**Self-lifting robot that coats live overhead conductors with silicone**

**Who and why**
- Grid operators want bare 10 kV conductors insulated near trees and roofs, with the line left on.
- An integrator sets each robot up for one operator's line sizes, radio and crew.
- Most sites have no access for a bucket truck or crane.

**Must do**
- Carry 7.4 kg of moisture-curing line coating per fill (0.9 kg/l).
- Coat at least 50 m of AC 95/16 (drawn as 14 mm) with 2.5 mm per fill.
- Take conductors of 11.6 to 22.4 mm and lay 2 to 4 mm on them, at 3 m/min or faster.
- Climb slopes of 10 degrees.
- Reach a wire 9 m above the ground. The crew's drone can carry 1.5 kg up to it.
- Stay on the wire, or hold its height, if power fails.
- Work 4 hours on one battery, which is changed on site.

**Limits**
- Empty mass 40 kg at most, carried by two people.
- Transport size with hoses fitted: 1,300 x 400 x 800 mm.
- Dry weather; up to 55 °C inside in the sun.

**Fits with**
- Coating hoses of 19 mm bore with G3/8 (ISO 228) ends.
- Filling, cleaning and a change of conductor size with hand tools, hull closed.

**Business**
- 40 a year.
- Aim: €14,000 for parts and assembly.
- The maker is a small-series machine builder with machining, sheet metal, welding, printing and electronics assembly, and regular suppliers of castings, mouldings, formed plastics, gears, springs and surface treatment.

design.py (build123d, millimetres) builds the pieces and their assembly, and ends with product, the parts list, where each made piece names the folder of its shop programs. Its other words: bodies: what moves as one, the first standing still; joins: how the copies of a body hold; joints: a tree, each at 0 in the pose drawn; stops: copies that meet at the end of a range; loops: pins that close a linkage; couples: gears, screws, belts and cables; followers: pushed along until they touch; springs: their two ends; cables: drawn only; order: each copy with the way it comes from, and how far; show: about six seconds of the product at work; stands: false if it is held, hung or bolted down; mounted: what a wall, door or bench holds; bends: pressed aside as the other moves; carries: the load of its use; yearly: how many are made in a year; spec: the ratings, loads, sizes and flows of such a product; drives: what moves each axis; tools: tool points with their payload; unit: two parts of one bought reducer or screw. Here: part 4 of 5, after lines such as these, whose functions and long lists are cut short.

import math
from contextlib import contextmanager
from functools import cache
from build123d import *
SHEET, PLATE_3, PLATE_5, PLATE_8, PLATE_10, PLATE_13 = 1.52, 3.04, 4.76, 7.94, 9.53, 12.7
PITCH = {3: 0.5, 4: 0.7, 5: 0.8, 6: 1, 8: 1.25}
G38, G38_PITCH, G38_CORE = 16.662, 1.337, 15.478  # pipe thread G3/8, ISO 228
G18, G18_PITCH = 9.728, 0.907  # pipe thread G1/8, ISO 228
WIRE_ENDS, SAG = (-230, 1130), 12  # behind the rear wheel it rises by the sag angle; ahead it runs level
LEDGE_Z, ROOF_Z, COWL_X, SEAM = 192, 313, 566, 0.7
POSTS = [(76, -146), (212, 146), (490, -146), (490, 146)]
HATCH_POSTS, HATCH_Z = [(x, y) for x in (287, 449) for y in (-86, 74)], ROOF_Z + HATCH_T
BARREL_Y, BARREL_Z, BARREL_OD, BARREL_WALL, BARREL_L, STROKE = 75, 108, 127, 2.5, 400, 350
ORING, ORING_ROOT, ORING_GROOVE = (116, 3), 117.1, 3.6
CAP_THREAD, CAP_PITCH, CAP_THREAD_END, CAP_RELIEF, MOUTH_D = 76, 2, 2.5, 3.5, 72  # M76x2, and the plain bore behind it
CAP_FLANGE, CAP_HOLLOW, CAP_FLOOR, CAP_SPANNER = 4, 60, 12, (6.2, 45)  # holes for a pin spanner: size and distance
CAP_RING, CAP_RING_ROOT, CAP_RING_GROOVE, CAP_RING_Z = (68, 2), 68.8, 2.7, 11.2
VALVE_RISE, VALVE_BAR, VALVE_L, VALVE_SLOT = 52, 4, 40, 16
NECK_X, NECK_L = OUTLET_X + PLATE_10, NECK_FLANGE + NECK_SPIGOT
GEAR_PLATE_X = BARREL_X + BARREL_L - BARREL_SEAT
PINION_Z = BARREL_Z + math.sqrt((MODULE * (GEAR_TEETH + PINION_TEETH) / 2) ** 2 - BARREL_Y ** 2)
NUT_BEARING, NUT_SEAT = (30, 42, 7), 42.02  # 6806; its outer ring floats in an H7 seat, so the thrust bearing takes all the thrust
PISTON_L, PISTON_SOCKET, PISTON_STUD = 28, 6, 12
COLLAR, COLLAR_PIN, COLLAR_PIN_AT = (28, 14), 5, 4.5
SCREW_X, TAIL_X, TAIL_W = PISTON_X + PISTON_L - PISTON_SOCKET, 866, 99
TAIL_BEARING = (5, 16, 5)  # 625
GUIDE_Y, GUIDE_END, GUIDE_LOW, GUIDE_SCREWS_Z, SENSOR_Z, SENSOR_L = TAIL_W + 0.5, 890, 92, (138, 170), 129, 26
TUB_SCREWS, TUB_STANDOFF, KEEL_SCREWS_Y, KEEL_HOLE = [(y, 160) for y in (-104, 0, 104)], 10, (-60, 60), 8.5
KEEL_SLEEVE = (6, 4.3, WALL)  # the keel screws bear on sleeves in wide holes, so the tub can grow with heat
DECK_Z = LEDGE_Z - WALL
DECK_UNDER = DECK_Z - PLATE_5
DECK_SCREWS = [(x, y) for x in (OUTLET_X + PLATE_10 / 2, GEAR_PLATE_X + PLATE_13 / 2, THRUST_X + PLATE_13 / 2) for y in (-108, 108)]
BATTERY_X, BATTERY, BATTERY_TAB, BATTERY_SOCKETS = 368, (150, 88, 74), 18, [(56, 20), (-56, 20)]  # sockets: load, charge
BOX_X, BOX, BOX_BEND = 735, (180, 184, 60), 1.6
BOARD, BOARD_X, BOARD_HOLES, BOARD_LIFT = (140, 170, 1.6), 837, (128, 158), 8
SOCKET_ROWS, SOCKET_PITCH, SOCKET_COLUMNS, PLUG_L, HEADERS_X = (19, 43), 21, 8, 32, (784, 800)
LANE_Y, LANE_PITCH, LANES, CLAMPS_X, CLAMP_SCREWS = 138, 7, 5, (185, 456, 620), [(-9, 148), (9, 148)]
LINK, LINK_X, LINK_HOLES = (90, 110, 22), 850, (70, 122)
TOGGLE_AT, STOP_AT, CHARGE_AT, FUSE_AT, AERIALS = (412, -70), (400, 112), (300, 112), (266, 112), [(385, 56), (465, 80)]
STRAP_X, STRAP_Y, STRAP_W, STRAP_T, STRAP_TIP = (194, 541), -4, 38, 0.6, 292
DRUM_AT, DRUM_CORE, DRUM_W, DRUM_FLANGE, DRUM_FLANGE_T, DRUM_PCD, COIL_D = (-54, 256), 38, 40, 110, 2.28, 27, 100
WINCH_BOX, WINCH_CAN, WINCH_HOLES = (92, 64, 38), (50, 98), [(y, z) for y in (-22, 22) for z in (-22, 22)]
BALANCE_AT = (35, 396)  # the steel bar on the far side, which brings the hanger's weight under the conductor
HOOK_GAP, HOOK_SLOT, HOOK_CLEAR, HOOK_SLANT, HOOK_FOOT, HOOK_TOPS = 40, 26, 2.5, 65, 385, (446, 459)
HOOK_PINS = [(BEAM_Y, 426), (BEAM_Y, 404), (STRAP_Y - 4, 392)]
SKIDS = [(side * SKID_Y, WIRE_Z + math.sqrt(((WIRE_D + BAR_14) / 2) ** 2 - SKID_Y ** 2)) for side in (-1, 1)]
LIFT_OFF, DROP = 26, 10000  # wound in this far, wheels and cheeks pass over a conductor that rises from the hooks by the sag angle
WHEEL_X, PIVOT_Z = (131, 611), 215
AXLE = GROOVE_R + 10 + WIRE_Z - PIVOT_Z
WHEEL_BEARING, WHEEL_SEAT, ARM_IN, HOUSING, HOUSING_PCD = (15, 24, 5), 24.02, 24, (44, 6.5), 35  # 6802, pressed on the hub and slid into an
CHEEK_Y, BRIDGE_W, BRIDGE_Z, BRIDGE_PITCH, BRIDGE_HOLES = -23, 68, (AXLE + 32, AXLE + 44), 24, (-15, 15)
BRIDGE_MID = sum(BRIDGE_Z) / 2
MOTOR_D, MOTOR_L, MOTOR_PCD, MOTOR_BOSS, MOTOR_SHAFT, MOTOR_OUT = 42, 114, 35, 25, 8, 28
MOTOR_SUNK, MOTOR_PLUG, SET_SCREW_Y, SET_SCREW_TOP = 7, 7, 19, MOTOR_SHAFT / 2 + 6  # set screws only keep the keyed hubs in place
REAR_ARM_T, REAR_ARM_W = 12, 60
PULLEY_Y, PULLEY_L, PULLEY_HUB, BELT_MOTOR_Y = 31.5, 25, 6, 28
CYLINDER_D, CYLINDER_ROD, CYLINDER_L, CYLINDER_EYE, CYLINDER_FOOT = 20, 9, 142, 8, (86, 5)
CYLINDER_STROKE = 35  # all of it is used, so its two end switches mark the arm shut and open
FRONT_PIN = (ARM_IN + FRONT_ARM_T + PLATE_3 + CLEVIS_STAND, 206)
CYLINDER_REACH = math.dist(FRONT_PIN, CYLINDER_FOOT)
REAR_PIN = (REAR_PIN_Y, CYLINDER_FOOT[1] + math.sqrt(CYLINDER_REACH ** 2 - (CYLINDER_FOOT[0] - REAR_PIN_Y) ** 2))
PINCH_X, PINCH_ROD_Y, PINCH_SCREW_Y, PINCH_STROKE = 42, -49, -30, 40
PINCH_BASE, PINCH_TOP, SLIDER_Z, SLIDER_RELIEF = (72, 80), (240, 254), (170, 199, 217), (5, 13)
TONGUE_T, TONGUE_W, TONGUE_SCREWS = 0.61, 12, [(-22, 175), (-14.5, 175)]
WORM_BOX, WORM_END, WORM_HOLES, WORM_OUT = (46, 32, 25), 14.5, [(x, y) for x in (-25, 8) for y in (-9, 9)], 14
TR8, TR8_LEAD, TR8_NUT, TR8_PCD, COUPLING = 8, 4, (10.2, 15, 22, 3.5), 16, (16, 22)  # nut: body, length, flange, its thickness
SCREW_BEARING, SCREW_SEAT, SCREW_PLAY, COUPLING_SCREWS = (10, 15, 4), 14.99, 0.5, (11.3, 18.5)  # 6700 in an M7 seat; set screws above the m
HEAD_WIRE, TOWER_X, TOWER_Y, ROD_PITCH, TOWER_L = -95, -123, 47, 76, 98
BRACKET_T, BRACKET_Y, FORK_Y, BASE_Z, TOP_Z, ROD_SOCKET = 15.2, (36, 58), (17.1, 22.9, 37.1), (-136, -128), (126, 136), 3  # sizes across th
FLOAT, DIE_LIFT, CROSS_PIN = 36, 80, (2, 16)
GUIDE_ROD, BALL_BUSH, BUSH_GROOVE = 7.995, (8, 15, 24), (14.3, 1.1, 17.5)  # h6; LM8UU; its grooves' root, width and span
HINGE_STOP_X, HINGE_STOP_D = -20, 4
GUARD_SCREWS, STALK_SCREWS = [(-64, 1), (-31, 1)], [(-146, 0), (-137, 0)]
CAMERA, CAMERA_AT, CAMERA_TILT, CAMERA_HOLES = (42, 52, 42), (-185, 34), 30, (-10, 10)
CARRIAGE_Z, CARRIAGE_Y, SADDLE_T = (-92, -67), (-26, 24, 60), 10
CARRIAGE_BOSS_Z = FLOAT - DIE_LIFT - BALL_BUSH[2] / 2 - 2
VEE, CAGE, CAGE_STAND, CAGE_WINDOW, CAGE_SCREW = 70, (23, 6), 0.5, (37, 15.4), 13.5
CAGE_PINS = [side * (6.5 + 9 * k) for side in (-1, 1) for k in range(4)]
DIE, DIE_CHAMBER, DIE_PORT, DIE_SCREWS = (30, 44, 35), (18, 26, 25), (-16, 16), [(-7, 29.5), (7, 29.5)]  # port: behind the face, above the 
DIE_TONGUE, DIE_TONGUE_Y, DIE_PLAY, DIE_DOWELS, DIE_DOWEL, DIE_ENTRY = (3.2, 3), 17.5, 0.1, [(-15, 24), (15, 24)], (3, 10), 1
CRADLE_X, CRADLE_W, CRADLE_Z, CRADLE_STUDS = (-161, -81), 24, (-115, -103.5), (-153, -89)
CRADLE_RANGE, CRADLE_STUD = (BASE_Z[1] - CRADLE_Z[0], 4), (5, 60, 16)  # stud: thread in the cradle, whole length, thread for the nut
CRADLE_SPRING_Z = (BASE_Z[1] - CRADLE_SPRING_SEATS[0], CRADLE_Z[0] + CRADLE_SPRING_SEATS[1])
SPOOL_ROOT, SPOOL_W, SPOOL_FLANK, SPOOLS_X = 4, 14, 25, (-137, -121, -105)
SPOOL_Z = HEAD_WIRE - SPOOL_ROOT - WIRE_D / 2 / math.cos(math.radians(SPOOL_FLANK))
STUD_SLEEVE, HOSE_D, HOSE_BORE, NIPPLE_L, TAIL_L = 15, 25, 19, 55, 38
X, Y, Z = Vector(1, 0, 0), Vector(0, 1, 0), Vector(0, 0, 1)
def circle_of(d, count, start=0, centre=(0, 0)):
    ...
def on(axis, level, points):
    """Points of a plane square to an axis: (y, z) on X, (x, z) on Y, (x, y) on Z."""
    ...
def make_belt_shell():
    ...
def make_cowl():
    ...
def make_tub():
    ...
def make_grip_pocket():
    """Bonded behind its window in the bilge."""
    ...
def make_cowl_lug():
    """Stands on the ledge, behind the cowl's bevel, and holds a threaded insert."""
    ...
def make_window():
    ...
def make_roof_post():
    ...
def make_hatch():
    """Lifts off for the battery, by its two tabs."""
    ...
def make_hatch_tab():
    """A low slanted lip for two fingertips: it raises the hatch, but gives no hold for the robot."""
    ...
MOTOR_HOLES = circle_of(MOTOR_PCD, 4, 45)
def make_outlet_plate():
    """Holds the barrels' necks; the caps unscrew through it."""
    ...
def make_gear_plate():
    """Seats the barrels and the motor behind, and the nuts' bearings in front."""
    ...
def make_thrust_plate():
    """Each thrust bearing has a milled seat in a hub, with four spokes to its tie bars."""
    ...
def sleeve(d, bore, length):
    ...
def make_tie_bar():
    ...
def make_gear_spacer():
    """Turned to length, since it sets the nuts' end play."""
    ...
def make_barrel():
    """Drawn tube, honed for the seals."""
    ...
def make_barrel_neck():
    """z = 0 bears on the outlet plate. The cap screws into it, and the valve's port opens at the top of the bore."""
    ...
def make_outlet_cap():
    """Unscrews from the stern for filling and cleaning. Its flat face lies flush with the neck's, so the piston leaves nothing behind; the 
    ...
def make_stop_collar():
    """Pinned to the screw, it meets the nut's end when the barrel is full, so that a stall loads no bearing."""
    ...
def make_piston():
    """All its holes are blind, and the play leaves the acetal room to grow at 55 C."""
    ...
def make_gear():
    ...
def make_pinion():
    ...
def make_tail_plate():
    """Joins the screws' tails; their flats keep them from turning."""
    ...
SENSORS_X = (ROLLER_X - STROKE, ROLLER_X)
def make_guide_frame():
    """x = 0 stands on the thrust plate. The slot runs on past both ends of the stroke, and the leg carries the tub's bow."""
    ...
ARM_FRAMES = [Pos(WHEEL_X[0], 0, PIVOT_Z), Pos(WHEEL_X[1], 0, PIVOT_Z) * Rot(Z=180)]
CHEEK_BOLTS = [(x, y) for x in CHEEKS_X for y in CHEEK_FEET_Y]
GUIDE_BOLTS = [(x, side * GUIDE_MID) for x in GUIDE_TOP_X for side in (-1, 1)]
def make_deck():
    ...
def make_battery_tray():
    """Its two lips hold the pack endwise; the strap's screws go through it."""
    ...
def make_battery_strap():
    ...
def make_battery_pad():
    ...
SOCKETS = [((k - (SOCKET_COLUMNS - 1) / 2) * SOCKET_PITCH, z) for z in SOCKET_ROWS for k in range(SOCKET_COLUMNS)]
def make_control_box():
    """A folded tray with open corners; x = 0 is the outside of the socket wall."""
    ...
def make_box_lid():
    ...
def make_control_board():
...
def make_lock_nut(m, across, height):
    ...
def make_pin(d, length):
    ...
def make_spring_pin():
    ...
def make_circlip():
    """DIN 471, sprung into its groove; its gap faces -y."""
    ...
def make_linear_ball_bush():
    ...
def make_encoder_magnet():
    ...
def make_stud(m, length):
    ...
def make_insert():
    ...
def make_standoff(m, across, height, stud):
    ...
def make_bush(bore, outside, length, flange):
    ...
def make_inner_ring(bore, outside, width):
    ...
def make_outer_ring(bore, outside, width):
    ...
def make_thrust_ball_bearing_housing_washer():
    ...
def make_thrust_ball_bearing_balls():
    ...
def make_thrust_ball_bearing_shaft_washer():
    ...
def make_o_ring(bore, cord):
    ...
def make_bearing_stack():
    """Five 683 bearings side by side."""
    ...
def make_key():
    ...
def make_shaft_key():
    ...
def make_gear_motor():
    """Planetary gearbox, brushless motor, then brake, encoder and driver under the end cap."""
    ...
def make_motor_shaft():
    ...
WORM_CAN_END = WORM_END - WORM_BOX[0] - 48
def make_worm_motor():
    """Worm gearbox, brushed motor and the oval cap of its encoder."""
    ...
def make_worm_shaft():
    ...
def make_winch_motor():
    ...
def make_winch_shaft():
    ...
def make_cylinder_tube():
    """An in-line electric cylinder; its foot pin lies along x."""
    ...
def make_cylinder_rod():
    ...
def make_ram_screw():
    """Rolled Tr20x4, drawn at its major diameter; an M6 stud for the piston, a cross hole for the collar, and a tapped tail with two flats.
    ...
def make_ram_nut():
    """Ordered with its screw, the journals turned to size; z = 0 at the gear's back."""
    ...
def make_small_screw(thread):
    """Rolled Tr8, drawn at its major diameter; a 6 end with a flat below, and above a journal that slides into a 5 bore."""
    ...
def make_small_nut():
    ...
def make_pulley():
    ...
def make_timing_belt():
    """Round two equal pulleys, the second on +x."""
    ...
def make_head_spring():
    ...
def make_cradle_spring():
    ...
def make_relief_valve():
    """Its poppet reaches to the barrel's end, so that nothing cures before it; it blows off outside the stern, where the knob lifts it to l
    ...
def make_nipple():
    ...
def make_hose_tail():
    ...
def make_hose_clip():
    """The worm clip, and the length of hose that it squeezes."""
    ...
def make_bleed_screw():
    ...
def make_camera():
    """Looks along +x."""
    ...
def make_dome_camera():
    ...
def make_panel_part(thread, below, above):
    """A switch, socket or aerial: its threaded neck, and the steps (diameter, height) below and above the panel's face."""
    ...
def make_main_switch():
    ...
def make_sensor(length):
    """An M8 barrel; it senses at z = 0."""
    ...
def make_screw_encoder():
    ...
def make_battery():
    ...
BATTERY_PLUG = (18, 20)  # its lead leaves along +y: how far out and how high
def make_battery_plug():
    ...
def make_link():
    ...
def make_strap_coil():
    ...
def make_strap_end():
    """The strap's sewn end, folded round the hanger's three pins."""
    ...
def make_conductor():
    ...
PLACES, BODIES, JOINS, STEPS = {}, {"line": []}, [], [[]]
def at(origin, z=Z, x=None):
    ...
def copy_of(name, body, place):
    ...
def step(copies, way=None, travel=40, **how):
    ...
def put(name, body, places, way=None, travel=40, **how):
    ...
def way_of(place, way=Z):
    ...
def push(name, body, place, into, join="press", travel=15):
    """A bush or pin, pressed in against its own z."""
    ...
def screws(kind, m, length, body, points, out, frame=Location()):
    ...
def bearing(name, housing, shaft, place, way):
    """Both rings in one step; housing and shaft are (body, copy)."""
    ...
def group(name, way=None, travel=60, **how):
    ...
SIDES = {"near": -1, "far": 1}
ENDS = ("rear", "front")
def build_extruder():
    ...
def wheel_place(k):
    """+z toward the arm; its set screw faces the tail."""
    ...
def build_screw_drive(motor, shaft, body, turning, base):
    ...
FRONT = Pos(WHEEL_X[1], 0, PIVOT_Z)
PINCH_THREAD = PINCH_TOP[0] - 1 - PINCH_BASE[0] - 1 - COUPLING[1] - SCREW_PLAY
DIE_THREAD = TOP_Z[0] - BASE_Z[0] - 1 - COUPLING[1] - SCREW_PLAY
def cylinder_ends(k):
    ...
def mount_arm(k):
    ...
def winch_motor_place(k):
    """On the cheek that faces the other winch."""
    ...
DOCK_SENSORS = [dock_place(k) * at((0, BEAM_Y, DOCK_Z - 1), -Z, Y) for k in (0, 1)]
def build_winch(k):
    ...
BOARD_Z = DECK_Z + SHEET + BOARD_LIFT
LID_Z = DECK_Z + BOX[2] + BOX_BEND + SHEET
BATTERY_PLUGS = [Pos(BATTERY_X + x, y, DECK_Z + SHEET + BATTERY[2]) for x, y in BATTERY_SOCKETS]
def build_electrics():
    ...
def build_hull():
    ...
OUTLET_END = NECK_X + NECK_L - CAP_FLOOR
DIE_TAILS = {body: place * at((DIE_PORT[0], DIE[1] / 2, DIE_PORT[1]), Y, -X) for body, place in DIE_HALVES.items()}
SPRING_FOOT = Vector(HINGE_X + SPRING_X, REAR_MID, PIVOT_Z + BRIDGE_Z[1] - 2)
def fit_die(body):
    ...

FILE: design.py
def build_head():
    head = HEAD_FRAME
    up, motor = way_of(head), head * at((*DIE_SCREW_AT, BASE_Z[0]), Z, Y)
    build_screw_drive(motor, motor, "tower", "die screw", put("Head base", "tower", head))
    put("Guide rod", "tower", [head * Pos(*p, ROD_Z[0]) for p in RODS], up)
    screws("Button", 4, 12, "tower", on(Z, BASE_Z[0], RODS), -Z, head)
    put("Cradle spring", "tower", [head * Pos(x, 0, CRADLE_SPRING_Z[0]) for x in CRADLE_STUDS], up)
    with group("lower guide", up):
        put("Cradle", "cradle", head)
        for k, x in enumerate(SPOOLS_X, 1):
            put("Spool", f"spool {k}", head * at((x, 0, SPOOL_Z), Y), up)
            push("Pin 3x24", "cradle", head * at((x, CRADLE_W / 2, SPOOL_Z), -Y), "Cradle-1", travel=35)
        put("Stud M5", "cradle", [head * Pos(x, 0, CRADLE_SPRING_Z[1] + CRADLE_STUD[0]) for x in CRADLE_STUDS], -up)
    sleeves = [head * at((x, 0, BASE_Z[0] - CRADLE_RANGE[1]), -Z) for x in CRADLE_STUDS]
    put("Stud sleeve", "cradle", sleeves, -up)
    put("Lock nut M5", "cradle", [place * Pos(Z=STUD_SLEEVE) for place in sleeves], -up)
    fit_die("tower")
    with group("carriage", up, 270):
        put("Die carriage", "carriage", head)
        for p in RODS:
            for z, way in ((CARRIAGE_BOSS_Z, Z), (CARRIAGE_Z[0], -Z)):
                push("Bush 8x7.5", "carriage", head * at((*p, z), way), "Die carriage-1")
        for side, s in SIDES.items():
            place = head * cage_place(s)
            with group(f"{side} cage", way_of(place, Y - Z * 0.2)):
                cage = put("Roller cage", "carriage", place)
                put("Bearing stack", "carriage", [place * at((x, CAGE[0] / 2 - 7.5, CAGE[1] / 2), Y) for x in CAGE_PINS], way_of(place), 20)
                JOINS.extend([pin, cage, "press"] for pin in put("Pin 3x22", "carriage", [place * at((x, 0.5, CAGE[1] / 2), Y) for x in CAGE_PINS], way_of(place, Y), 30))
            screws("Countersunk", 3, 10, "carriage", on(Z, 0, CAGE_HOLES), -Z, place)
        step([copy_of("Lead nut", "carriage", head * Pos(*DIE_SCREW_AT, CARRIAGE_Z[0])), copy_of("Die screw", "die screw", motor * Pos(Z=1 + COUPLING[1] + SCREW_PLAY))], -up, 240)
        screws("Cap", 3, 10, "carriage", on(Z, CARRIAGE_Z[0] - TR8_NUT[3], circle_of(TR8_PCD, 2, 0, DIE_SCREW_AT)), -Z, head)
        fit_die("carriage")
    screws("Set", 4, 5, "die screw", [(7.5, 0, COUPLING_SCREWS[1])], X, motor)
    with group("head bracket", up, 170):
        put("Head bracket", "head", head)
        put("Linear ball bush", "head", [head * Pos(*p, -BALL_BUSH[2] / 2) for p in RODS], up)
        put("Circlip", "head", [head * Pos(*p, s * (BUSH_GROOVE[2] - BUSH_GROOVE[1]) / 2 - 0.5) * Rot(Z=180) for p in RODS for s in (-1, 1)], in_place="opened")
        put("Spring guard", "head", head * Pos(Y=FORK_Y[0]), -Y)
        screws("Button", 4, 6, "head", on(Y, FORK_Y[0] - SHEET, GUARD_SCREWS), -Y, head)
        put("Camera stalk", "head", head * Pos(Y=BRACKET_Y[0]), -Y)
        screws("Button", 3, 10, "head", on(Y, BRACKET_Y[0] - PLATE_5, STALK_SCREWS), -Y, head)
        put("Camera", "head", head * CAMERA_PLACE, -Y)
        screws("Button", 3, 10, "head", on(Y, BRACKET_Y[0], CAMERA_SCREWS), Y, head)
    for k, (x, y) in enumerate(RODS, 1):
        push("Spring pin", "tower", head * at((x, y - CROSS_PIN[1] / 2, CROSS_PIN_Z), Y), f"Guide rod-{k}", travel=25)
    with group("top plate", up):
        put("Top plate", "tower", head)
        _, ring = bearing("625", ("tower", "Top plate-1"), ("die screw", None), head * Pos(*DIE_SCREW_AT, TOP_Z[0]), -up)
        put("Bearing retainer", "tower", head * Pos(*DIE_SCREW_AT, TOP_Z[0]), -up)
        screws("Button", 3, 8, "tower", on(Z, TOP_Z[0] - SHEET, RETAINER_SCREWS), -Z, head)
    JOINS.append([ring, "Die screw-1", "glue"])  # it slides onto the journal's shoulder, with retaining compound
    screws("Button", 4, 16, "tower", on(Z, TOP_Z[1], RODS), Z, head)


def build_hanger():
    put("Beam", "hanger", Pos(BEAM_X[0]))
    for k, (x, s) in enumerate(zip(STRAP_X, (-1, 1))):
        inner, outer = (x + way * (HOOK_GAP / 2 + PLATE_3) for way in (-s, s))
        put("Inner hook", "hanger", Pos(inner + (s - 1) * PLATE_3 / 2), X * s)
        if not k:
            put("Balance bar", "hanger", at((BEAM_X[0], *BALANCE_AT), X), Y)
        screws("Button", 4, 12, "hanger", [(inner + s * PLATE_3, *BALANCE_AT)], X * s)
        with group(f"{ENDS[k]} strap", X * s):
            strap = put("Strap end", "hanger", Pos(x))
            JOINS.append([strap, put("Strap pin", "hanger", [at(p, X) for p in on(X, x - HOOK_GAP / 2, HOOK_PINS)], X * s, 50)[2], "linked"])
        put("Skid", "hanger", [at(p, X) for p in on(X, x - HOOK_GAP / 2, SKIDS)], X * s, 50)
        put("Outer hook", "hanger", Pos(outer - (s + 1) * PLATE_3 / 2), X * s)
        screws("Cap", 4, 55, "hanger", on(X, outer, HOOK_PINS[:2] + SKIDS), X * s)
        put("Lock nut M4", "hanger", [at(p, X * -s) for p in on(X, inner, SKIDS)], X * -s)


build_extruder()
with group("deck", Z):
    put("Deck", "frame", Pos(Z=DECK_UNDER))
    for k in (0, 1):
        mount_arm(k)
    for k in (0, 1):
        with group(f"{ENDS[k]} winch", path=[[0, 0, 12], [0, -300, 0]]):
            build_winch(k)
    screws("Cap", 4, 12, "frame", on(Z, DECK_UNDER, CHEEK_BOLTS), -Z)
    put("Roof post", "frame", [Pos(*p, DECK_Z) for p in POSTS + HATCH_POSTS], Z)
    screws("Cap", 4, 12, "frame", on(Z, DECK_UNDER, POSTS), -Z)
    screws("Countersunk", 4, 12, "frame", on(Z, DECK_UNDER, HATCH_POSTS), -Z)
    build_electrics()
screws("Cap", 4, 12, "frame", on(Z, DECK_Z, DECK_SCREWS + GUIDE_BOLTS), Z)
build_hull()
put("Head spring", "rear arm", Pos(SPRING_FOOT), Z)
with group("head", Z, 300):
    build_head()
put("Shoulder screw 8", "head", HEAD_FRAME * at(Y * FORK_Y[2], -Y), -Y, 50)
push("Pin 4x30", "head", HEAD_FRAME * at((HINGE_STOP_X, FORK_Y[0] + 30, 0), -Y), "Head bracket-1", travel=45)
with group("hanger", Z, 250):
    build_hanger()
for x, out in zip(STRAP_X, (-X, X)):  # the lowest pins' bolts are turned round, to pass the docks
    middle = Vector(x, *HOOK_PINS[2])
    screws("Cap", 4, 55, "hanger", [middle - out * (HOOK_GAP / 2 + PLATE_3)], -out)
    put("Lock nut M4", "hanger", at(middle + out * (HOOK_GAP / 2 + PLATE_3), out), out, 20)
put("Conductor", "line", Location(), in_place="threaded")  # in use the robot comes up to it with arms, pinch and die open


def copies(name, piece):
    return [place * piece for place in PLACES[name]]


if __name__ == "__main__":
    assembly = Compound(children=[
        *copies("Gear plate", make_gear_plate()),  # Gear plate
        *copies("Bearing 6806 outer", make_outer_ring(*NUT_BEARING)),  # Bearing 6806 outer
        *copies("Bearing 6806 inner", make_inner_ring(*NUT_BEARING)),  # Bearing 6806 inner
        *copies("Extruder motor", make_gear_motor()),  # Extruder motor
        *copies("Extruder motor shaft", make_motor_shaft()),  # Extruder motor shaft
        *copies("Shaft key", make_shaft_key()),  # Shaft key
        *copies("Countersunk screw M3x12", make_screw("Countersunk", 3, 12)),  # Countersunk screw M3x12
        *copies("Pinion", make_pinion()),  # Pinion
        *copies("Set screw M4x6", make_screw("Set", 4, 6)),  # Set screw M4x6
        *copies("Ram nut", make_ram_nut()),  # Ram nut
        *copies("Ram screw", make_ram_screw()),  # Ram screw
        *copies("Gear", make_gear()),  # Gear
        *copies("Cap screw M4x16", make_screw("Cap", 4, 16)),  # Cap screw M4x16
        *copies("Thrust ball bearing shaft washer", make_thrust_ball_bearing_shaft_washer()),  # Thrust ball bearing shaft washer
        *copies("Thrust ball bearing balls", make_thrust_ball_bearing_balls()),  # Thrust ball bearing balls
        *copies("Thrust ball bearing housing washer", make_thrust_ball_bearing_housing_washer()),  # Thrust ball bearing housing washer
        *copies("Stop collar", make_stop_collar()),  # Stop collar
        *copies("Pin 5x28", make_pin(COLLAR_PIN, COLLAR[0])),  # Pin 5x28
        *copies("Gear spacer", make_gear_spacer()),  # Gear spacer
        *copies("Thrust plate", make_thrust_plate()),  # Thrust plate
        *copies("Guide frame", make_guide_frame()),  # Guide frame
        *copies("Cap screw M4x20", make_screw("Cap", 4, 20)),  # Cap screw M4x20
        *copies("Tail plate", make_tail_plate()),  # Tail plate
        *copies("Washer M5", sleeve(10, 5.3, 1)),  # Washer M5
        *copies("Bearing 625 outer", make_outer_ring(*TAIL_BEARING)),  # Bearing 625 outer
        *copies("Bearing 625 inner", make_inner_ring(*TAIL_BEARING)),  # Bearing 625 inner
        *copies("Button screw M5x12", make_screw("Button", 5, 12)),  # Button screw M5x12
        *copies("Stroke sensor", make_sensor(SENSOR_L)),  # Stroke sensor
        *copies("Sensor nut", make_nut(8, 13, 4)),  # Sensor nut
        *copies("Large washer M6", sleeve(18, 6.4, 1.6)),  # Large washer M6
        *copies("Cap screw M6x16", make_screw("Cap", 6, 16)),  # Cap screw M6x16
        *copies("Piston", make_piston()),  # Piston
        *copies("O-ring", make_o_ring(*ORING)),  # O-ring
        *copies("Barrel", make_barrel()),  # Barrel
        *copies("Tie bar", make_tie_bar()),  # Tie bar
        *copies("Cap screw M5x70", make_screw("Cap", 5, 70)),  # Cap screw M5x70
        *copies("Barrel neck", make_barrel_neck()),  # Barrel neck
        *copies("Relief valve", make_relief_valve()),  # Relief valve
        *copies("Outlet cap", make_outlet_cap()),  # Outlet cap
        *copies("Cap ring", make_o_ring(*CAP_RING)),  # Cap ring
        *copies("Outlet plate", make_outlet_plate()),  # Outlet plate
        *copies("Standoff M4", make_standoff(4, 7, TUB_STANDOFF, 6)),  # Standoff M4
        *copies("Deck", make_deck()),  # Deck
        *copies("Arm foot", make_arm_foot()),  # Arm foot
        *copies("Cap screw M5x12", make_screw("Cap", 5, 12)),  # Cap screw M5x12
        *copies("Rear arm", make_rear_arm()),  # Rear arm
        *copies("Bush 8x5.5", make_bush(8, 10, 5.5, 15)),  # Bush 8x5.5
        *copies("Edge strip", make_edge_strip()),  # Edge strip
        *copies("Strip screw", make_screw("Button", 3, 6)),  # Strip screw
        *copies("Wheel motor", make_gear_motor()),  # Wheel motor
        *copies("Wheel motor shaft", make_motor_shaft()),  # Wheel motor shaft
        *copies("Countersunk screw M3x16", make_screw("Countersunk", 3, 16)),  # Countersunk screw M3x16
        *copies("Bearing 6802 outer", make_outer_ring(*WHEEL_BEARING)),  # Bearing 6802 outer
        *copies("Bearing 6802 inner", make_inner_ring(*WHEEL_BEARING)),  # Bearing 6802 inner
        *copies("Wheel hub", make_wheel_hub()),  # Wheel hub
        *copies("Wheel tread", make_wheel_tread()),  # Wheel tread
        *copies("Wheel bridge", make_bridge()),  # Wheel bridge
        *copies("Cap screw M5x20", make_screw("Cap", 5, 20)),  # Cap screw M5x20
        *copies("Wheel cheek", make_wheel_cheek()),  # Wheel cheek
        *copies("Bearing housing", make_bearing_housing()),  # Bearing housing
        *copies("Button screw M3x10", make_screw("Button", 3, 10)),  # Button screw M3x10
        *copies("Clevis", make_clevis()),  # Clevis
        *copies("Button screw M4x12", make_screw("Button", 4, 12)),  # Button screw M4x12
        *copies("Bush 10x12", make_bush(10, 12, 12, 18)),  # Bush 10x12
        *copies("Shoulder screw 10", make_shoulder_screw(10)),  # Shoulder screw 10
        *copies("Cylinder tube", make_cylinder_tube()),  # Cylinder tube
        *copies("Cylinder rod", make_cylinder_rod()),  # Cylinder rod
        *copies("Bush 6x4", make_bush(6, 8, 4, 12)),  # Bush 6x4
        *copies("Shoulder screw 6", make_shoulder_screw(6)),  # Shoulder screw 6
        *copies("Front arm", make_front_arm()),  # Front arm
        *copies("Button screw M3x8", make_screw("Button", 3, 8)),  # Button screw M3x8
        *copies("Stub shaft", make_stub_shaft()),  # Stub shaft
        *copies("Cap screw M5x16", make_screw("Cap", 5, 16)),  # Cap screw M5x16
        *copies("Timing belt", make_timing_belt()),  # Timing belt
        *copies("Pulley", make_pulley()),  # Pulley
        *copies("Set screw M4x5", make_screw("Set", 4, 5)),  # Set screw M4x5
        *copies("Belt cover", make_belt_cover()),  # Belt cover
        *copies("Button screw M4x10", make_screw("Button", 4, 10)),  # Button screw M4x10
        *copies("Button screw M4x16", make_screw("Button", 4, 16)),  # Button screw M4x16
        *copies("Pinch base", make_pinch_base()),  # Pinch base
        *copies("Bearing 6700 outer", make_outer_ring(*SCREW_BEARING)),  # Bearing 6700 outer
        *copies("Bearing 6700 inner", make_inner_ring(*SCREW_BEARING)),  # Bearing 6700 inner
        *copies("Worm motor", make_worm_motor()),  # Worm motor
        *copies("Worm motor shaft", make_worm_shaft()),  # Worm motor shaft
        *copies("Cap screw M3x12", make_screw("Cap", 3, 12)),  # Cap screw M3x12
        *copies("Coupling", make_coupling()),  # Coupling
        *copies("Cap screw M4x12", make_screw("Cap", 4, 12)),  # Cap screw M4x12
        *copies("Pinch rod", make_pinch_rod()),  # Pinch rod
        *copies("Spring pin", make_spring_pin()),  # Spring pin
        *copies("Pinch slider", make_pinch_slider()),  # Pinch slider
        *copies("Bush 8x7.5", make_bush(8, 10, 7.5, 15)),  # Bush 8x7.5
        *copies("Lead nut", make_small_nut()),  # Lead nut
        *copies("Pinch screw", make_small_screw(PINCH_THREAD)),  # Pinch screw
        *copies("Cap screw M3x10", make_screw("Cap", 3, 10)),  # Cap screw M3x10
        *copies("Pinch roller", make_pinch_roller()),  # Pinch roller
        *copies("Contact tongue", make_contact_tongue()),  # Contact tongue
        *copies("Encoder magnet", make_encoder_magnet()),  # Encoder magnet
        *copies("Pinch top", make_pinch_top()),  # Pinch top
        *copies("Bush 5x5", make_bush(5, 7, 5, 11)),  # Bush 5x5
        *copies("Screw encoder", make_screw_encoder()),  # Screw encoder
        *copies("Cap screw M3x30", make_screw("Cap", 3, 30)),  # Cap screw M3x30
        *copies("Arm cap", make_arm_cap()),  # Arm cap
        *copies("Winch cheek", make_winch_cheek()),  # Winch cheek
        *copies("Bush 12x9", make_bush(12, 14, 9, 20)),  # Bush 12x9
        *copies("Winch motor", make_winch_motor()),  # Winch motor
        *copies("Winch motor shaft", make_winch_shaft()),  # Winch motor shaft
        *copies("Cap screw M4x45", make_screw("Cap", 4, 45)),  # Cap screw M4x45
        *copies("Drum key", make_key()),  # Drum key
        *copies("Drum core", make_drum_core()),  # Drum core
        *copies("Strap coil", make_strap_coil()),  # Strap coil
        *copies("Pin 5x35", make_pin(5, 35)),  # Pin 5x35
        *copies("Drum flange", make_drum_flange()),  # Drum flange
        *copies("Countersunk screw M3x8", make_screw("Countersunk", 3, 8)),  # Countersunk screw M3x8
        *copies("Strap guide", make_strap_guide()),  # Strap guide
        *copies("Dock", make_dock()),  # Dock
        *copies("Dock sensor", make_sensor(SENSOR_L)),  # Dock sensor
        *copies("Button screw M4x30", make_screw("Button", 4, 30)),  # Button screw M4x30
        *copies("Roof post", make_roof_post()),  # Roof post
        *copies("Countersunk screw M4x12", make_screw("Countersunk", 4, 12)),  # Countersunk screw M4x12
        *copies("Battery tray", make_battery_tray()),  # Battery tray
        *copies("Battery", make_battery()),  # Battery
        *copies("Battery strap", make_battery_strap()),  # Battery strap
        *copies("Battery pad", make_battery_pad()),  # Battery pad
        *copies("Cap screw M4x8", make_screw("Cap", 4, 8)),  # Cap screw M4x8
        *copies("Battery plug", make_battery_plug()),  # Battery plug
        *copies("Control box", make_control_box()),  # Control box
        *copies("Panel plug", make_panel_part(12, [], [(15, 2), (14, 7), (15, 9), (12, 10), (8, 4)])),  # Panel plug
        *copies("Panel nut M12", make_nut(12, 14, 3)),  # Panel nut M12
        *copies("Standoff M3", make_standoff(3, 5.5, BOARD_LIFT, 6)),  # Standoff M3
        *copies("Control board", make_control_board()),  # Control board
        *copies("Button screw M3x6", make_screw("Button", 3, 6)),  # Button screw M3x6
        *copies("Box lid", make_box_lid()),  # Box lid
        *copies("Radio and video link", make_link()),  # Radio and video link
        *copies("Tapping screw 2.9x6.5", make_screw("Tapping", 2.9, 6.5)),  # Tapping screw 2.9x6.5
        *copies("Camera bracket", make_camera_bracket()),  # Camera bracket
        *copies("Camera", make_camera()),  # Camera
        *copies("Button screw M4x6", make_screw("Button", 4, 6)),  # Button screw M4x6
        *copies("Button screw M4x5", make_screw("Button", 4, 5)),  # Button screw M4x5
        *copies("Cable clamp", make_cable_clamp()),  # Cable clamp
        *copies("Belt shell", make_belt_shell()),  # Belt shell
        *copies("Charge socket", make_panel_part(12, [(9, 5)], [(15, 2), (16, 10)])),  # Charge socket
        *copies("Charge fuse", make_panel_part(12, [(10.5, 20)], [(15, 2), (13, 8)])),  # Charge fuse
        *copies("Stop button", make_panel_part(16, [(15.6, 18)], [(22, 6), (12, 7), (30, 10), (24, 3)])),  # Stop button
        *copies("Panel nut M16", make_nut(16, 19, 3)),  # Panel nut M16
        *copies("Aerial", make_panel_part(6.35, [(4, 6)], [(9, 8), (4, 52)])),  # Aerial
        *copies("Panel nut SMA", make_nut(6.35, 8, 2)),  # Panel nut SMA
        *copies("Hatch", make_hatch()),  # Hatch
        *copies("Hatch tab", make_hatch_tab()),  # Hatch tab
        *copies("Lock nut M4", make_lock_nut(4, 7, 5)),  # Lock nut M4
        *copies("Dome camera", make_dome_camera()),  # Dome camera
        *copies("Main switch", make_main_switch()),  # Main switch
        *copies("Cowl lug", make_cowl_lug()),  # Cowl lug
        *copies("Insert M3", make_insert()),  # Insert M3
        *copies("Cowl", make_cowl()),  # Cowl
        *copies("Window", make_window()),  # Window
        *copies("Tub", make_tub()),  # Tub
        *copies("Grip pocket", make_grip_pocket()),  # Grip pocket
        *copies("Keel sleeve", sleeve(*KEEL_SLEEVE)),  # Keel sleeve
        *copies("Large washer M4", sleeve(12, 4.3, 1)),  # Large washer M4
        *copies("Nipple", make_nipple()),  # Nipple
        *copies("Hose tail", make_hose_tail()),  # Hose tail
        *copies("Hose clip", make_hose_clip()),  # Hose clip
        *copies("Head spring", make_head_spring()),  # Head spring
        *copies("Head base", make_head_base()),  # Head base
        *copies("Guide rod", make_guide_rod()),  # Guide rod
        *copies("Cradle spring", make_cradle_spring()),  # Cradle spring
        *copies("Cradle", make_cradle()),  # Cradle
        *copies("Spool", make_spool()),  # Spool
        *copies("Pin 3x24", make_pin(3, CRADLE_W)),  # Pin 3x24
        *copies("Stud M5", make_stud(5, CRADLE_STUD[1])),  # Stud M5
        *copies("Lock nut M5", make_lock_nut(5, 8, 6.2)),  # Lock nut M5
        *copies("Stud sleeve", sleeve(10, 5.3, STUD_SLEEVE)),  # Stud sleeve
        *copies("Die half", make_die_half()),  # Die half
        *copies("Cap screw M4x40", make_screw("Cap", 4, 40)),  # Cap screw M4x40
        *copies("Button screw M4x8", make_screw("Button", 4, 8)),  # Button screw M4x8
        *copies("Die carriage", make_carriage()),  # Die carriage
        *copies("Roller cage", make_roller_cage()),  # Roller cage
        *copies("Bearing stack", make_bearing_stack()),  # Bearing stack
        *copies("Pin 3x22", make_pin(3, 22)),  # Pin 3x22
        *copies("Countersunk screw M3x10", make_screw("Countersunk", 3, 10)),  # Countersunk screw M3x10
        *copies("Die screw", make_small_screw(DIE_THREAD)),  # Die screw
        *copies("Pin 3x10", make_pin(*DIE_DOWEL)),  # Pin 3x10
        *copies("Bleed screw", make_bleed_screw()),  # Bleed screw
        *copies("Head bracket", make_head_bracket()),  # Head bracket
        *copies("Linear ball bush", make_linear_ball_bush()),  # Linear ball bush
        *copies("Circlip", make_circlip()),  # Circlip
        *copies("Spring guard", make_spring_guard()),  # Spring guard
        *copies("Camera stalk", make_camera_stalk()),  # Camera stalk
        *copies("Top plate", make_top_plate()),  # Top plate
        *copies("Bearing retainer", make_bearing_retainer()),  # Bearing retainer
        *copies("Shoulder screw 8", make_shoulder_screw(8)),  # Shoulder screw 8
        *copies("Pin 4x30", make_pin(4, 30)),  # Pin 4x30
        *copies("Beam", make_beam()),  # Beam
        *copies("Inner hook", make_inner_hook()),  # Inner hook
        *copies("Balance bar", make_balance_bar()),  # Balance bar
        *copies("Strap end", make_strap_end()),  # Strap end
        *copies("Strap pin", make_strap_pin()),  # Strap pin
        *copies("Skid", make_skid()),  # Skid
        *copies("Outer hook", make_outer_hook()),  # Outer hook
        *copies("Cap screw M4x55", make_screw("Cap", 4, 55)),  # Cap screw M4x55
        *copies("Conductor", make_conductor()),  # Conductor
    ])


def made(name, material, finish, **more):
    return name, {"folder": name.lower().replace(" ", "_"), "material": material, "finish": finish, **more}


def bought(name, what, material, finish, grams, **more):
    return name, {"bought": what, "material": material, "finish": finish, "grams": grams, **more}


def thread(d, pitch, start, end, male=False):
    return {"male": male, "d": d, "pitch": pitch, "from": list(start), "to": list(end)}


def tapped_at(points, way, m, depth):
    return [thread(m, PITCH[m], p, p + way * depth) for p in points]


def neck(d, pitch, length=10):
    return [thread(d, pitch, Vector(), Z * -length, True)]


ALU, ALU_SHEET, BLACK, BRIGHT = "aluminium 6061-T6", "aluminium 5052-H32", "#1d1e22 anodised", "aluminium"
STANDARDS = {"Cap": "ISO4762", "Button": "ISO7380", "Countersunk": "ISO10642", "Set": "ISO4026", "Tapping": "TAPPING"}
WHEEL_MOTOR = "brushless planetary gear motor 42 mm, 24 V, 90 rpm, 3 N m, 2.4 A, keyed shaft 8 mm, with driver, two-track Hall encoder and spring brake on its own lead"
EXTRUDER_MOTOR = "brushless planetary gear motor 42 mm, 24 V, 60 rpm, 5 N m, 2.6 A, keyed shaft 8 mm, with current-limiting driver, load signal and Hall encoder"
WORM_MOTOR = "worm gear motor 24 V 100 rpm, 0.18 N m, 0.15 A, 46 x 32, shaft 6 mm, with encoder"
WINCH_MOTOR = "self-locking worm gear motor 24 V 8 rpm, 20 N m, 2.1 A, keyed shaft 12 mm, with Hall encoder and spring brake on its own lead, gearbox and brake to hold 41 N m at the shaft"
CYLINDER = f"in-line electric cylinder 24 V, 300 N, 7 mm/s, 0.6 A, stroke {CYLINDER_STROKE}, self-locking, with end switches"
RAM_SCREW = "trapezoidal lead screw Tr20x4 with machined ends and flanged bronze nut"
SMALL_SCREW = "trapezoidal lead screw Tr8x4 with machined ends and flanged brass nut"
HOSE_TAIL = "hose tail G3/8 x 19 with captive FKM face seal and worm clip"
SENSOR = "inductive proximity switch M8x1, flush, 3 mm on any metal, 24 V, NPN"
MOTOR_THREADS = tapped_at(on(Z, 0, MOTOR_HOLES), -Z, 3, 8)

PIECES = dict([
    made("Tub", "ASA", "#85838a paint"), made("Belt shell", "ASA", "#1c86e0 paint"), made("Cowl", "ASA", "#c3c6cc paint"), made("Window", "PC", "#10171a plastic"),
    made("Grip pocket", "PA12", "#9a989e paint"), made("Cowl lug", "PA12", "grey plastic"), made("Arm cap", "PA12", "#2a2c30 paint"), made("Hatch tab", "stainless steel 304", "stainless steel"), made("Hatch", ALU, "#1c86e0 paint"),
    *[made(name, ALU, BRIGHT) for name in ("Outlet plate", "Gear plate", "Thrust plate", "Tie bar", "Gear spacer", "Barrel", "Tail plate", "Guide frame", "Deck", "Roof post", "Drum core", "Drum flange", "Coupling", "Beam", "Skid", "Dock", "Bearing retainer")],
    made("Outlet cap", "acetal (POM)", "black plastic", threads=[thread(G38, G38_PITCH, Z * (NECK_L - CAP_FLOOR), Z * NECK_L), thread(CAP_THREAD, CAP_PITCH, Z * (CAP_RELIEF - PLATE_10), Z * CAP_THREAD_END, True)]),
    made("Barrel neck", "acetal (POM)", "black plastic", threads=[thread(CAP_THREAD, CAP_PITCH, Z * -PLATE_10, Z * CAP_THREAD_END), thread(G18, G18_PITCH, Y * VALVE_RISE, Y * VALVE_RISE + Z * NECK_L)]),
    made("Stop collar", "steel C45", "blackened steel"),
    made("Piston", "acetal (POM)", "white plastic"), made("Gear", "aluminium 7075-T6", BRIGHT), made("Pinion", "alloy steel 42CrMo4", "blackened steel"),
    *[made(name, ALU_SHEET, BRIGHT) for name in ("Battery tray", "Battery strap", "Control box", "Box lid", "Camera bracket")],
    made("Cable clamp", "PA12", "black plastic"), made("Battery pad", "foam", "black foam"), made("Control board", "FR4", "green plastic"),
    *[made(name, ALU, BLACK) for name in ("Winch cheek", "Strap guide", "Arm foot", "Rear arm", "Front arm", "Belt cover", "Edge strip", "Clevis", "Wheel bridge", "Wheel cheek", "Bearing housing", "Pinch base", "Pinch top", "Pinch slider",
                                          "Head bracket", "Spring guard", "Camera stalk", "Top plate", "Head base", "Die carriage", "Roller cage")],
    made("Die half", ALU, BLACK, threads=[thread(G38, G38_PITCH, Vector(DIE_PORT[0], DIE[1] / 2, DIE_PORT[1]), Vector(DIE_PORT[0], DIE_CHAMBER[1] / 2 - 2, DIE_PORT[1]))]),
    made("Wheel hub", "aluminium 7075-T6", BLACK), made("Wheel tread", "TPU", "black rubber"), made("Pinch roller", "acetal (POM)", "black plastic"), made("Spool", "acetal (POM)", "white plastic"),
    made("Inner hook", "stainless steel 304", "stainless steel"), made("Outer hook", "stainless steel 304", "stainless steel"),
    *[made(name, "stainless steel 303", "stainless steel") for name in ("Strap pin", "Balance bar", "Stub shaft", "Pinch rod")],
    made("Cradle", "phosphor bronze", "bronze"), made("Contact tongue", "phosphor bronze", "tin", flexible=True), *[made(name, "stainless steel 304", "stainless steel") for name in ("Head spring", "Cradle spring")],

    # Screws that go into metal are fitted with medium threadlocker, but those through the ASA shells, which it would crack, have a nylon patch.
    *[(name, {"bought": f"{STANDARDS[name.split()[0]]} {name.split()[2]}", "finish": "stainless steel"}) for name in PLACES if name.split()[0] in STANDARDS and name.split()[1] == "screw"],
    ("Strip screw", {"bought": "ISO7380 M3x6", "finish": "blackened stainless steel"}),
    *[(name, {"bought": f"ISO2338 {name.split()[1]}"}) for name in PLACES if name.startswith("Pin ")],
    *[(f"Bearing {size} {ring}", {"bought": f"BEARING {size}"}) for size in (625, 6802) for ring in ("inner", "outer")],
    ("Washer M5", {"bought": "ISO7089 M5"}), *[(f"Lock nut M{m}", {"bought": f"ISO10511 M{m}"}) for m in (4, 5)], ("Insert M3", {"bought": "INSERT M3x4"}), ("Encoder magnet", {"bought": "MAGNET 4x3"}),
    *[(name, {"bought": f"ORING {bore}x{cord}", "material": "rubber FKM"}) for name, (bore, cord) in (("O-ring", ORING), ("Cap ring", CAP_RING))],
    *[bought(f"Bearing 6806 {ring}", "ball bearing 6806-2RS, 30 x 42 x 7", "bearing steel 100Cr6", "steel", grams) for ring, grams in (("inner", 9), ("outer", 16))],
    *[bought(f"Bearing 6700 {ring}", "ball bearing 6700-2RS, 10 x 15 x 4", "stainless steel", "steel", grams) for ring, grams in (("inner", 0.7), ("outer", 1.2))],
    bought("Guide rod", "linear shaft 8 h6 x 260, 440C, 58 HRC, both ends tapped M4, with cross hole", "stainless steel", "stainless steel", 99, threads=[*tapped_at([Vector()], Z, 4, 10), *tapped_at([Z * (ROD_Z[1] - ROD_Z[0])], -Z, 4, 10)]),
    bought("Linear ball bush", "linear ball bush 8 x 15 x 24, standard, 274 N", "bearing steel", "ground steel", 16),
    bought("Circlip", "shaft circlip DIN 471 15 x 1, groove 14.3 x 1.1", "spring steel", "blackened spring steel", 0.7),
    bought("Spring pin", "slotted spring pin ISO 8752 2 x 16, heavy duty, 2.82 kN", "spring steel", "oiled spring steel", 0.24, flexible=True),
    *[bought(f"Thrust ball bearing {part}", "thrust ball bearing 51106, 30 x 47 x 11", "bearing steel 100Cr6", "ground steel", grams) for part, grams in (("shaft washer", 26.2), ("balls", 17.2), ("housing washer", 25.5))],
    bought("Bearing stack", "set of five ball bearings 683-ZZ, 3 x 7 x 3", "stainless steel", "steel", 2.2),
    *[bought(f"Bush {size}", f"flanged plain bush {size}, plastic", "filled pa6 with solid lubricant", "light grey plastic", 0.6) for size in ("5x5", "6x4", "8x5.5", "8x7.5", "10x12", "12x9")],
    *[bought(f"Shoulder screw {d}", f"shoulder screw {d} x {length}, M{m}, ISO 7379", "stainless steel", "stainless steel", round(0.0068 * (d * d * length + m * m * b + head * head * k * 0.8)), threads=neck(m, PITCH[m], b))
      for d, (length, m, b, head, k) in SHOULDER_SCREWS.items()],
    *[bought(f"Large washer M{m}", f"large washer ISO 7093 M{m}", "stainless steel", "stainless steel", grams) for m, grams in ((4, 0.8), (6, 2.8))],
    bought("Stud M5", "stud DIN 938 M5 x 55, plain between its threads", "stainless steel", "stainless steel", 8.5, threads=[*neck(5, PITCH[5], CRADLE_STUD[0]), thread(5, PITCH[5], Z * (CRADLE_STUD[2] - CRADLE_STUD[1]), Z * -CRADLE_STUD[1], True)]),
    bought("Stud sleeve", f"spacer sleeve 10 x 5.3 x {STUD_SLEEVE}", "aluminium", BLACK, 2.3),
    bought("Keel sleeve", "spacer sleeve 6 x 4.3 x 2.5", "stainless steel", "stainless steel", 0.27),
    bought("Drum key", "parallel key DIN 6885 A 4 x 4 x 32", "steel C45", "steel", 3.9), bought("Shaft key", "parallel key DIN 6885 A 2 x 2 x 18", "steel C45", "steel", 0.55),
    *[bought(f"Standoff M{m}", f"hexagon standoff M{m} x {h}, male and female", "brass", "nickel", m - 1.2, threads=[*neck(m, PITCH[m], 6), *tapped_at([Z * h], -Z, m, h - 1.5)]) for m, h in ((3, BOARD_LIFT), (4, TUB_STANDOFF))],
    bought("Wheel motor", WHEEL_MOTOR, "steel", "black paint", 690, threads=MOTOR_THREADS), bought("Wheel motor shaft", WHEEL_MOTOR, "steel", "steel", 15),

    bought("Extruder motor", EXTRUDER_MOTOR, "steel", "black paint", 660, threads=MOTOR_THREADS), bought("Extruder motor shaft", EXTRUDER_MOTOR, "steel", "steel", 15),
    bought("Worm motor", WORM_MOTOR, "zinc alloy", "black paint", 160, threads=tapped_at(on(Z, 0, WORM_HOLES), -Z, 3, 5)), bought("Worm motor shaft", WORM_MOTOR, "steel", "steel", 7),
    bought("Winch motor", WINCH_MOTOR, "aluminium", "grey paint", 1050), bought("Winch motor shaft", WINCH_MOTOR, "steel", "steel", 80),
    bought("Cylinder tube", CYLINDER, "aluminium", "white paint", 110), bought("Cylinder rod", CYLINDER, "stainless steel", "#e4e4e6 paint", 30),
    bought("Ram screw", RAM_SCREW, "steel C45", "steel", 880, threads=[*neck(6, PITCH[6], PISTON_STUD), *tapped_at([Z * (TAIL_X - SCREW_X + 9)], -Z, 6, 18)]), bought("Ram nut", RAM_SCREW, "bronze", "bronze", 290),
    bought("Die screw", SMALL_SCREW, "stainless steel", "stainless steel", 76), bought("Pinch screw", SMALL_SCREW, "stainless steel", "stainless steel", 47), bought("Lead nut", SMALL_SCREW, "brass", "brass", 12),
    bought("Pulley", "short-hub toothed pulley 16-5M-15, 25 long, bore 8 with keyway", "aluminium 6061", "aluminium", 23, threads=[thread(4, PITCH[4], (0, 4, PULLEY_HUB / 2), (0, 8.5, PULLEY_HUB / 2))]),
    bought("Timing belt", "timing belt round-tooth 5 mm, 15 wide, endless, 450 long, 90 teeth", "rubber", "black rubber", 23, flexible=True),
    bought("Relief valve", f"relief valve G1/8, {VALVE_BAR} bar, with lifting knob and captive FKM face seal", "stainless steel", "stainless steel", 24, threads=neck(G18, G18_PITCH, 8)),
    bought("Nipple", f"extension nipple G3/8 x {NIPPLE_L} with captive FKM face seal", "PA6-GF30", "#3a3c42 plastic", 25, threads=[*neck(G38, G38_PITCH, 11), thread(G38, G38_PITCH, Z * NIPPLE_L, Z * (NIPPLE_L - 11))]),
    bought("Hose tail", HOSE_TAIL, "PA6-GF30", "#3a3c42 plastic", 13, threads=neck(G38, G38_PITCH, 9)), bought("Hose clip", HOSE_TAIL, "stainless steel", "stainless steel", 18),  # the clip grips the hose, not the tail
    bought("Bleed screw", "eye screw M4 x 8", "stainless steel", "stainless steel", 2.8, threads=neck(4, PITCH[4], 8)),
    bought("Camera", "sealed camera 12 V 1.5 W, 1080p", "aluminium", "#222a36 paint", 85, threads=tapped_at([Vector(x, CAMERA[1] / 2, 0) for x in CAMERA_HOLES], -Y, 3, 7)),
    bought("Dome camera", "sealed dome camera 12 V 2 W, 1080p, with a plug-in lead", "aluminium", "chrome", 140, threads=neck(12, 1, 12)),
    bought("Main switch", "sealed toggle switch 24 V 6 A, M12, with a plug-in lead", "brass", "nickel", 24, threads=neck(12, 1)),
    bought("Charge socket", "circular socket GX12-2, 5 A, with dust cap", "brass", "black plastic", 12, threads=neck(12, 1)),
    bought("Charge fuse", "sealed panel fuse holder M12 with a 5 x 20 fuse, 5 A", "pa6", "black plastic", 8, threads=neck(12, 1)),
    bought("Stop button", "emergency stop button 16 mm, twist release, 2 NC, 24 V 3 A", "pa6", "red plastic", 22, threads=neck(16, 1)),
    bought("Aerial", "stub aerial 2.4 and 5.8 GHz on an SMA bulkhead", "brass", "black plastic", 8, threads=neck(6.35, 0.706)),
    bought("Panel plug", "keyed push-pull panel socket M12 with its plug, 2 to 8 poles, to 16 A", "brass", "nickel", 17, threads=neck(12, 1)),
    bought("Battery plug", "keyed angled power plug M12, 16 A, a coding each for load and charge", "pa6", "black plastic", 16, threads=neck(12, 1, 8)),
    *[bought(name, f"thin nut {size}", "brass", "nickel", grams, threads=[thread(d, pitch, Vector(), Z * height)])
      for name, size, d, pitch, height, grams in (("Panel nut M12", "M12x1", 12, 1, 3, 1.4), ("Panel nut M16", "M16x1", 16, 1, 3, 2.8), ("Panel nut SMA", "1/4-36", 6.35, 0.706, 2, 0.4), ("Sensor nut", "M8x1", 8, 1, 4, 3.2))],
    *[bought(name, SENSOR, "brass", "nickel", 12, threads=[thread(8, 1, Vector(), Z * 22, True)]) for name in ("Stroke sensor", "Dock sensor")],
    bought("Screw encoder", "magnetic encoder 14 mm, 5 V, M8x1 neck", "pbt", "white plastic", 8, threads=neck(8, 1, 6)),
    bought("Battery", "lithium-ion pack 7S4P, 25.2 V, 14 Ah, 20 A, with protection board, thermistor, a load socket and a charge socket that gives no current back", "ABS", "blue plastic", 1750,
           threads=[thread(12, 1, p, p - Z * 9) for p in on(Z, BATTERY[2], BATTERY_SOCKETS)]),
    bought("Radio and video link", "radio and three-channel video link 24 V 6 W, 2.4 and 5.8 GHz, with 12 V camera supply", "aluminium", BLACK, 190),
    bought("Strap coil", "insulating UHMWPE webbing tape 38 x 0.6, 5 kN, 11 m", "fabric", "black fabric", 200), bought("Strap end", "insulating UHMWPE webbing tape 38 x 0.6, sewn eye", "fabric", "black fabric", 10),
    bought("Conductor", "stranded overhead cable AC 95/16 (aluminium wire rope), the line that the robot runs on", "aluminium", "#34353a paint", 540),
])

HEAD_UP = way_of(HEAD_FRAME)


def joint(name, kind, on_body, moves, point, axis, span=None, **more):
    return {"name": name, "type": kind, "on": on_body, "moves": moves, "at": list(point), "axis": list(axis), **({"range": list(span)} if span else {}), **more}


def head_point(x, y, z):
    return (HEAD_FRAME * Pos(x, y, z)).position


def winched(paid_out):
    """Both winches run together."""
    return {f"{end} winch": round(math.degrees(2 * paid_out / COIL_D), 2) for end in ENDS}


def swing(pin):
    """How far the cylinder's whole stroke turns an arm."""
    a, b = math.hypot(*pin), math.hypot(*CYLINDER_FOOT)
    shut, apart = (math.acos((a * a + b * b - c * c) / (2 * a * b)) for c in (CYLINDER_REACH, CYLINDER_REACH - CYLINDER_STROKE))
    return math.floor(100 * math.degrees(shut - apart)) / 100


def arm_joints(k):
    end, (foot, top), out = ENDS[k], cylinder_ends(k), way_of(ARM_FRAMES[k], -X)
    clear = {**HEAD_OPEN, **PINCH_OPEN, **winched(-LIFT_OFF)}
    return [joint(f"{end} arm", "hinge", "frame", f"{end} arm", ARM_FRAMES[k].position, out, (0, SWINGS[f"{end} arm"]), after=clear, holds_by=[f"Cylinder tube-{k + 1}", f"Cylinder rod-{k + 1}"]),
            joint(f"{end} cylinder foot", "hinge", "frame", f"{end} cylinder", foot, out),
            joint(f"{end} cylinder", "slide", f"{end} cylinder", f"{end} rod", top, (foot - top).normalized(), (0, CYLINDER_STROKE), after=clear),
            joint(f"{end} wheel", "hinge", f"{end} arm", f"{end} wheel", wheel_place(k).position, Y),
            joint(f"{end} winch", "hinge", "frame", f"{end} drum", (STRAP_X[k], *DRUM_AT), X, [winched(out)[f"{end} winch"] for out in (-LIFT_OFF, DROP)], after=ARMS_OPEN)]


TRAVEL = 420
PINCH_RISE = PINCH_TOP[0] - SLIDER_Z[2] - 1  # on a conductor it stops sooner, by its current
DIE_OPEN, PINCH_OPEN = {"die": DIE_LIFT}, {"pinch": -PINCH_STROKE}
HEAD_OPEN, SWINGS = {**DIE_OPEN, "head hinge": -SAG}, {"rear arm": swing(REAR_PIN), "front arm": swing(FRONT_PIN)}
ARMS_OPEN = {**HEAD_OPEN, **PINCH_OPEN, **SWINGS}


# Hoses, straps and cables

def run(body, d, *corners):
    """Points and headings of a cable that is laid straight from corner to corner, with bends of 3.3 diameters."""
    corners, points = [Vector(c) for c in corners], []
    ways = [(b - a).normalized() for a, b in zip(corners, corners[1:])]
    for p, come, go in zip(corners, ways[:1] + ways, ways + ways[-1:]):
        back = 3.3 * d * math.tan(math.radians(come.get_angle(go)) / 2)
        points += [(p - come * back, come), (p + go * back, go)][:2 if back > 0.01 else 1]
    return [[body, [round(v, 2) for v in p], [round(v, 3) for v in way]] for p, way in points]


def cable(d, *runs, finish="black rubber"):
    return {"d": d, "finish": finish, "through": [point for body, *corners in runs for point in run(body, d, *corners)]}


def plug(row, column):
    return on(X, BOX_X - PLUG_L, SOCKETS)[row * SOCKET_COLUMNS + column] + Z * DECK_Z


def lane(row, k, x):
    """From a plug of the far side into its own lane along the deck, as far as x."""
    start, y = plug(row, SOCKET_COLUMNS - 1 - k), LANE_Y - LANE_PITCH * k
    return start, (start.X - 18 - LANE_PITCH * k, start.Y, start.Z), (start.X - 18 - LANE_PITCH * k, y, start.Z), (x, y, start.Z)


def upper_lane(k, x):
    """From the link's rear face along the far wall, as far as x."""
    face, y = Vector(LINK_X - LINK[0] / 2, 40 - 15 * k, LID_Z + 12), LANE_Y - 6 * k
    return face, (770 - 6 * k, face.Y, face.Z), (770 - 6 * k, y, 278), (x, y, 278)


def inner_lead(row, column, d, aside):
    y, z = SOCKETS[row * SOCKET_COLUMNS + column]
    return cable(d, ("frame", (BOX_X + 10, y + aside, DECK_Z + z), (HEADERS_X[row], y + aside, DECK_Z + max(z, 33)), (HEADERS_X[row], y + aside, BOARD_Z + BOARD[2])))


def hose(y, body, *points):
    tail, port = Vector(OUTLET_END - NIPPLE_L, y, BARREL_Z), DIE_TAILS[body]
    ends = [(body, (port * Pos(Z=z)).position, way_of(port, -Z)) for z in (TAIL_L, 9)]
    return {"d": HOSE_D, "finish": "#d5d2cf plastic", "through": [[b, list(p), list(Vector(way).normalized())] for b, p, way in [("frame", tail - X * 9, -X), ("frame", tail - X * TAIL_L, -X), *points, *ends]]}


LOW, HIGH, MOTOR_END = plug(0, 0).Z, plug(1, 0).Z, MOTOR_L + MOTOR_PLUG
WINCH_ENDS = [(winch_motor_place(k) * Pos(WINCH_BOX[0] - WINCH_BOX[1] / 2 + WINCH_CAN[1], 0, -WINCH_CAN[0] / 2)).position for k in (0, 1)]
CYLINDER_PLUGS = [foot + (top - foot).normalized() * 22 + X * (CYLINDER_D / 2) for foot, top in map(cylinder_ends, (0, 1))]
REAR_MOTOR = Vector(WHEEL_X[0], ARM_IN + REAR_ARM_T + MOTOR_END, PIVOT_Z + AXLE)
FRONT_MOTOR = Vector(WHEEL_X[1], MOTOR_END - BELT_MOTOR_Y, PIVOT_Z + MOTOR_Z)
PINCH_MOTOR = (FRONT * Pos(PINCH_X, PINCH_SCREW_Y - WORM_CAN_END, PINCH_BASE[0] - 14)).position
ENCODER = (FRONT * Pos(*PINCH_SCREW, PINCH_TOP[1] + 21)).position
EXTRUDER_END, SENSOR_END = GEAR_PLATE_X + MOTOR_SUNK - MOTOR_END, -GUIDE_Y - 1 - SENSOR_L
CAMERA_PLUG = (HEAD_FRAME * CAMERA_PLACE * Pos(8, CAMERA[1] / 2, 15)).position
DOCK_ENDS = [(place * Pos(Z=SENSOR_L)).position for place in DOCK_SENSORS]
PACK_ENDS = [(place * Pos(0, *BATTERY_PLUG)).position for place in BATTERY_PLUGS]
TONGUE_END = (FRONT * Pos(SLIDER_X[1] + TONGUE_T + 1, *TONGUE_SCREWS[1])).position
HEAD_LUG, DECK_LUG = head_point(CAMERA_SCREWS[1][0], BRACKET_Y[0] + 2, CAMERA_SCREWS[1][1]), Vector(*DECK_SCREWS[1], DECK_Z + 4)
ARM_LUGS = [Vector(WHEEL_X[0] + x, ARM_IN + REAR_ARM_T + 5, PIVOT_Z + BRIDGE_MID) for x in BRIDGE_HOLES]
PAIR = Vector(0, 1.6, 0)  # two leads that share a plug
# Inside the box the cores run without their sheath: the pack's two, each motor's bundle, and the thin signal leads
MOTOR_SOCKETS = [(0, 2), (0, 4), (0, 5), (0, 6), (0, 7), (1, 3), (1, 4), (1, 5), (1, 7)]
INNER_LEADS = [(row, column, *lead) for row in (0, 1) for column in range(SOCKET_COLUMNS)
               for lead in ([(3.5, -3.6), (3.5, 3.6)] if (row, column) == (0, 3) else [(4 if (row, column) in MOTOR_SOCKETS else 2.5, 0)])]

CABLES = [
    *[{"d": STRAP_T, "finish": "black fabric", "through": [["hanger", [x, STRAP_Y, STRAP_TIP], [0, 0, -1]], ["frame", [x, STRAP_Y, DRUM_AT[1]], [0, 0, -1]]]} for x in STRAP_X],
    hose(-BARREL_Y, "tower", ("frame", (-146, -100, 225), (-0.25, -0.25, 1)), ("frame", (-133, -128, 320), (0.4, -0.25, 1)), ("tower", (-73, -126, 413), (0.6, 0.4, 0.72))),
    hose(BARREL_Y, "carriage", ("frame", (-106, 84, 172), (0, 0.2, 1)), ("frame", (-92, 122, 300), (0.2, 0.25, 1)), ("carriage", (-62, 135, 420), (0.3, -0.25, 1))),
    cable(5, ("frame", *lane(0, 0, 106), (106, 62, LOW), (106, 56, 232)), ("rear arm", (106, 46, 280), (106, 46, 385), (WHEEL_X[0], REAR_MOTOR.Y + 20, 410), REAR_MOTOR + Y * 20, REAR_MOTOR)),
    cable(4, ("frame", *lane(0, 1, 88), (88, 50, LOW), (88, 44, 232)), ("rear arm", (94, 34, 280), (94, 34, 330), (60, 10, 340)), ("tower", head_point(TOWER_X + 10, -20, -205), head_point(TOWER_X, -24, -185), head_point(TOWER_X, -24, BASE_Z[0] - 28))),
    cable(4, ("frame", *lane(0, 2, 167), (167, 86, 222)), ("rear cylinder", CYLINDER_PLUGS[0] + X * 6, CYLINDER_PLUGS[0])),
    cable(5, ("frame", *lane(0, 3, 248), (248, -16, LOW), (252, -16, PINION_Z + 2), (300, 0, PINION_Z), (EXTRUDER_END, 0, PINION_Z))),
    cable(6, ("frame", *lane(0, 4, PACK_ENDS[0].X), (PACK_ENDS[0].X, 70, PACK_ENDS[0].Z), PACK_ENDS[0]), finish="red rubber"),
    cable(4, ("frame", plug(0, 2), (662, plug(0, 2).Y, LOW), (662, -76, 226)), ("front cylinder", CYLINDER_PLUGS[1] + X * 12, CYLINDER_PLUGS[1])),
    cable(3, ("frame", plug(0, 1) + PAIR, (672, plug(0, 1).Y + PAIR.Y, LOW), (672, -127, LOW + 6), (540, -127, LOW + 6), (540, -127, 165), (SENSORS_X[0], SENSOR_END - 14, 150), (SENSORS_X[0], SENSOR_END - 14, SENSOR_Z), (SENSORS_X[0], SENSOR_END, SENSOR_Z))),
    cable(3, ("frame", plug(0, 1) - PAIR, (680, plug(0, 1).Y - PAIR.Y, LOW), (680, -136, LOW), (800, -136, LOW), (810, -136, 165), (SENSORS_X[1], SENSOR_END - 12, 155), (SENSORS_X[1], SENSOR_END - 12, SENSOR_Z), (SENSORS_X[1], SENSOR_END, SENSOR_Z))),
    *[cable(3, ("frame", plug(0, 0) + PAIR * s, (690 - 2 * s, plug(0, 0).Y + PAIR.Y * s, LOW), (690 - 2 * s, y, LOW + 12), (end.X, y, LOW + 12), (end.X, y, 298), (end.X, end.Y, 298), end))
      for end, s, y in zip(DOCK_ENDS, (-1, 1), (-118, -114))],
    cable(5, ("frame", *lane(1, 0, WINCH_ENDS[0].X + 40), WINCH_ENDS[0] + Y * 30, WINCH_ENDS[0])),
    cable(4, ("frame", *lane(1, 1, STOP_AT[0]), (*STOP_AT, 265), (*STOP_AT, ROOF_Z - 28))),
    cable(5, ("frame", *lane(1, 2, WINCH_ENDS[1].X + 45), WINCH_ENDS[1] + Y * 26, WINCH_ENDS[1])),
    cable(5, ("frame", *lane(1, 3, 575), (575, 130, 275)), ("front arm", (600, 125, 285), FRONT_MOTOR + Y * 12, FRONT_MOTOR)),
    cable(4, ("frame", *lane(1, 4, 0)[:2], (657, 85, HIGH), (655, 85, 250)), ("front arm", PINCH_MOTOR + Y * 14, PINCH_MOTOR)),
    cable(4, ("frame", plug(1, 2), (687, plug(1, 2).Y, HIGH), (687, plug(1, 2).Y, LID_Z + 12), (LINK_X - LINK[0] / 2, plug(1, 2).Y, LID_Z + 12))),
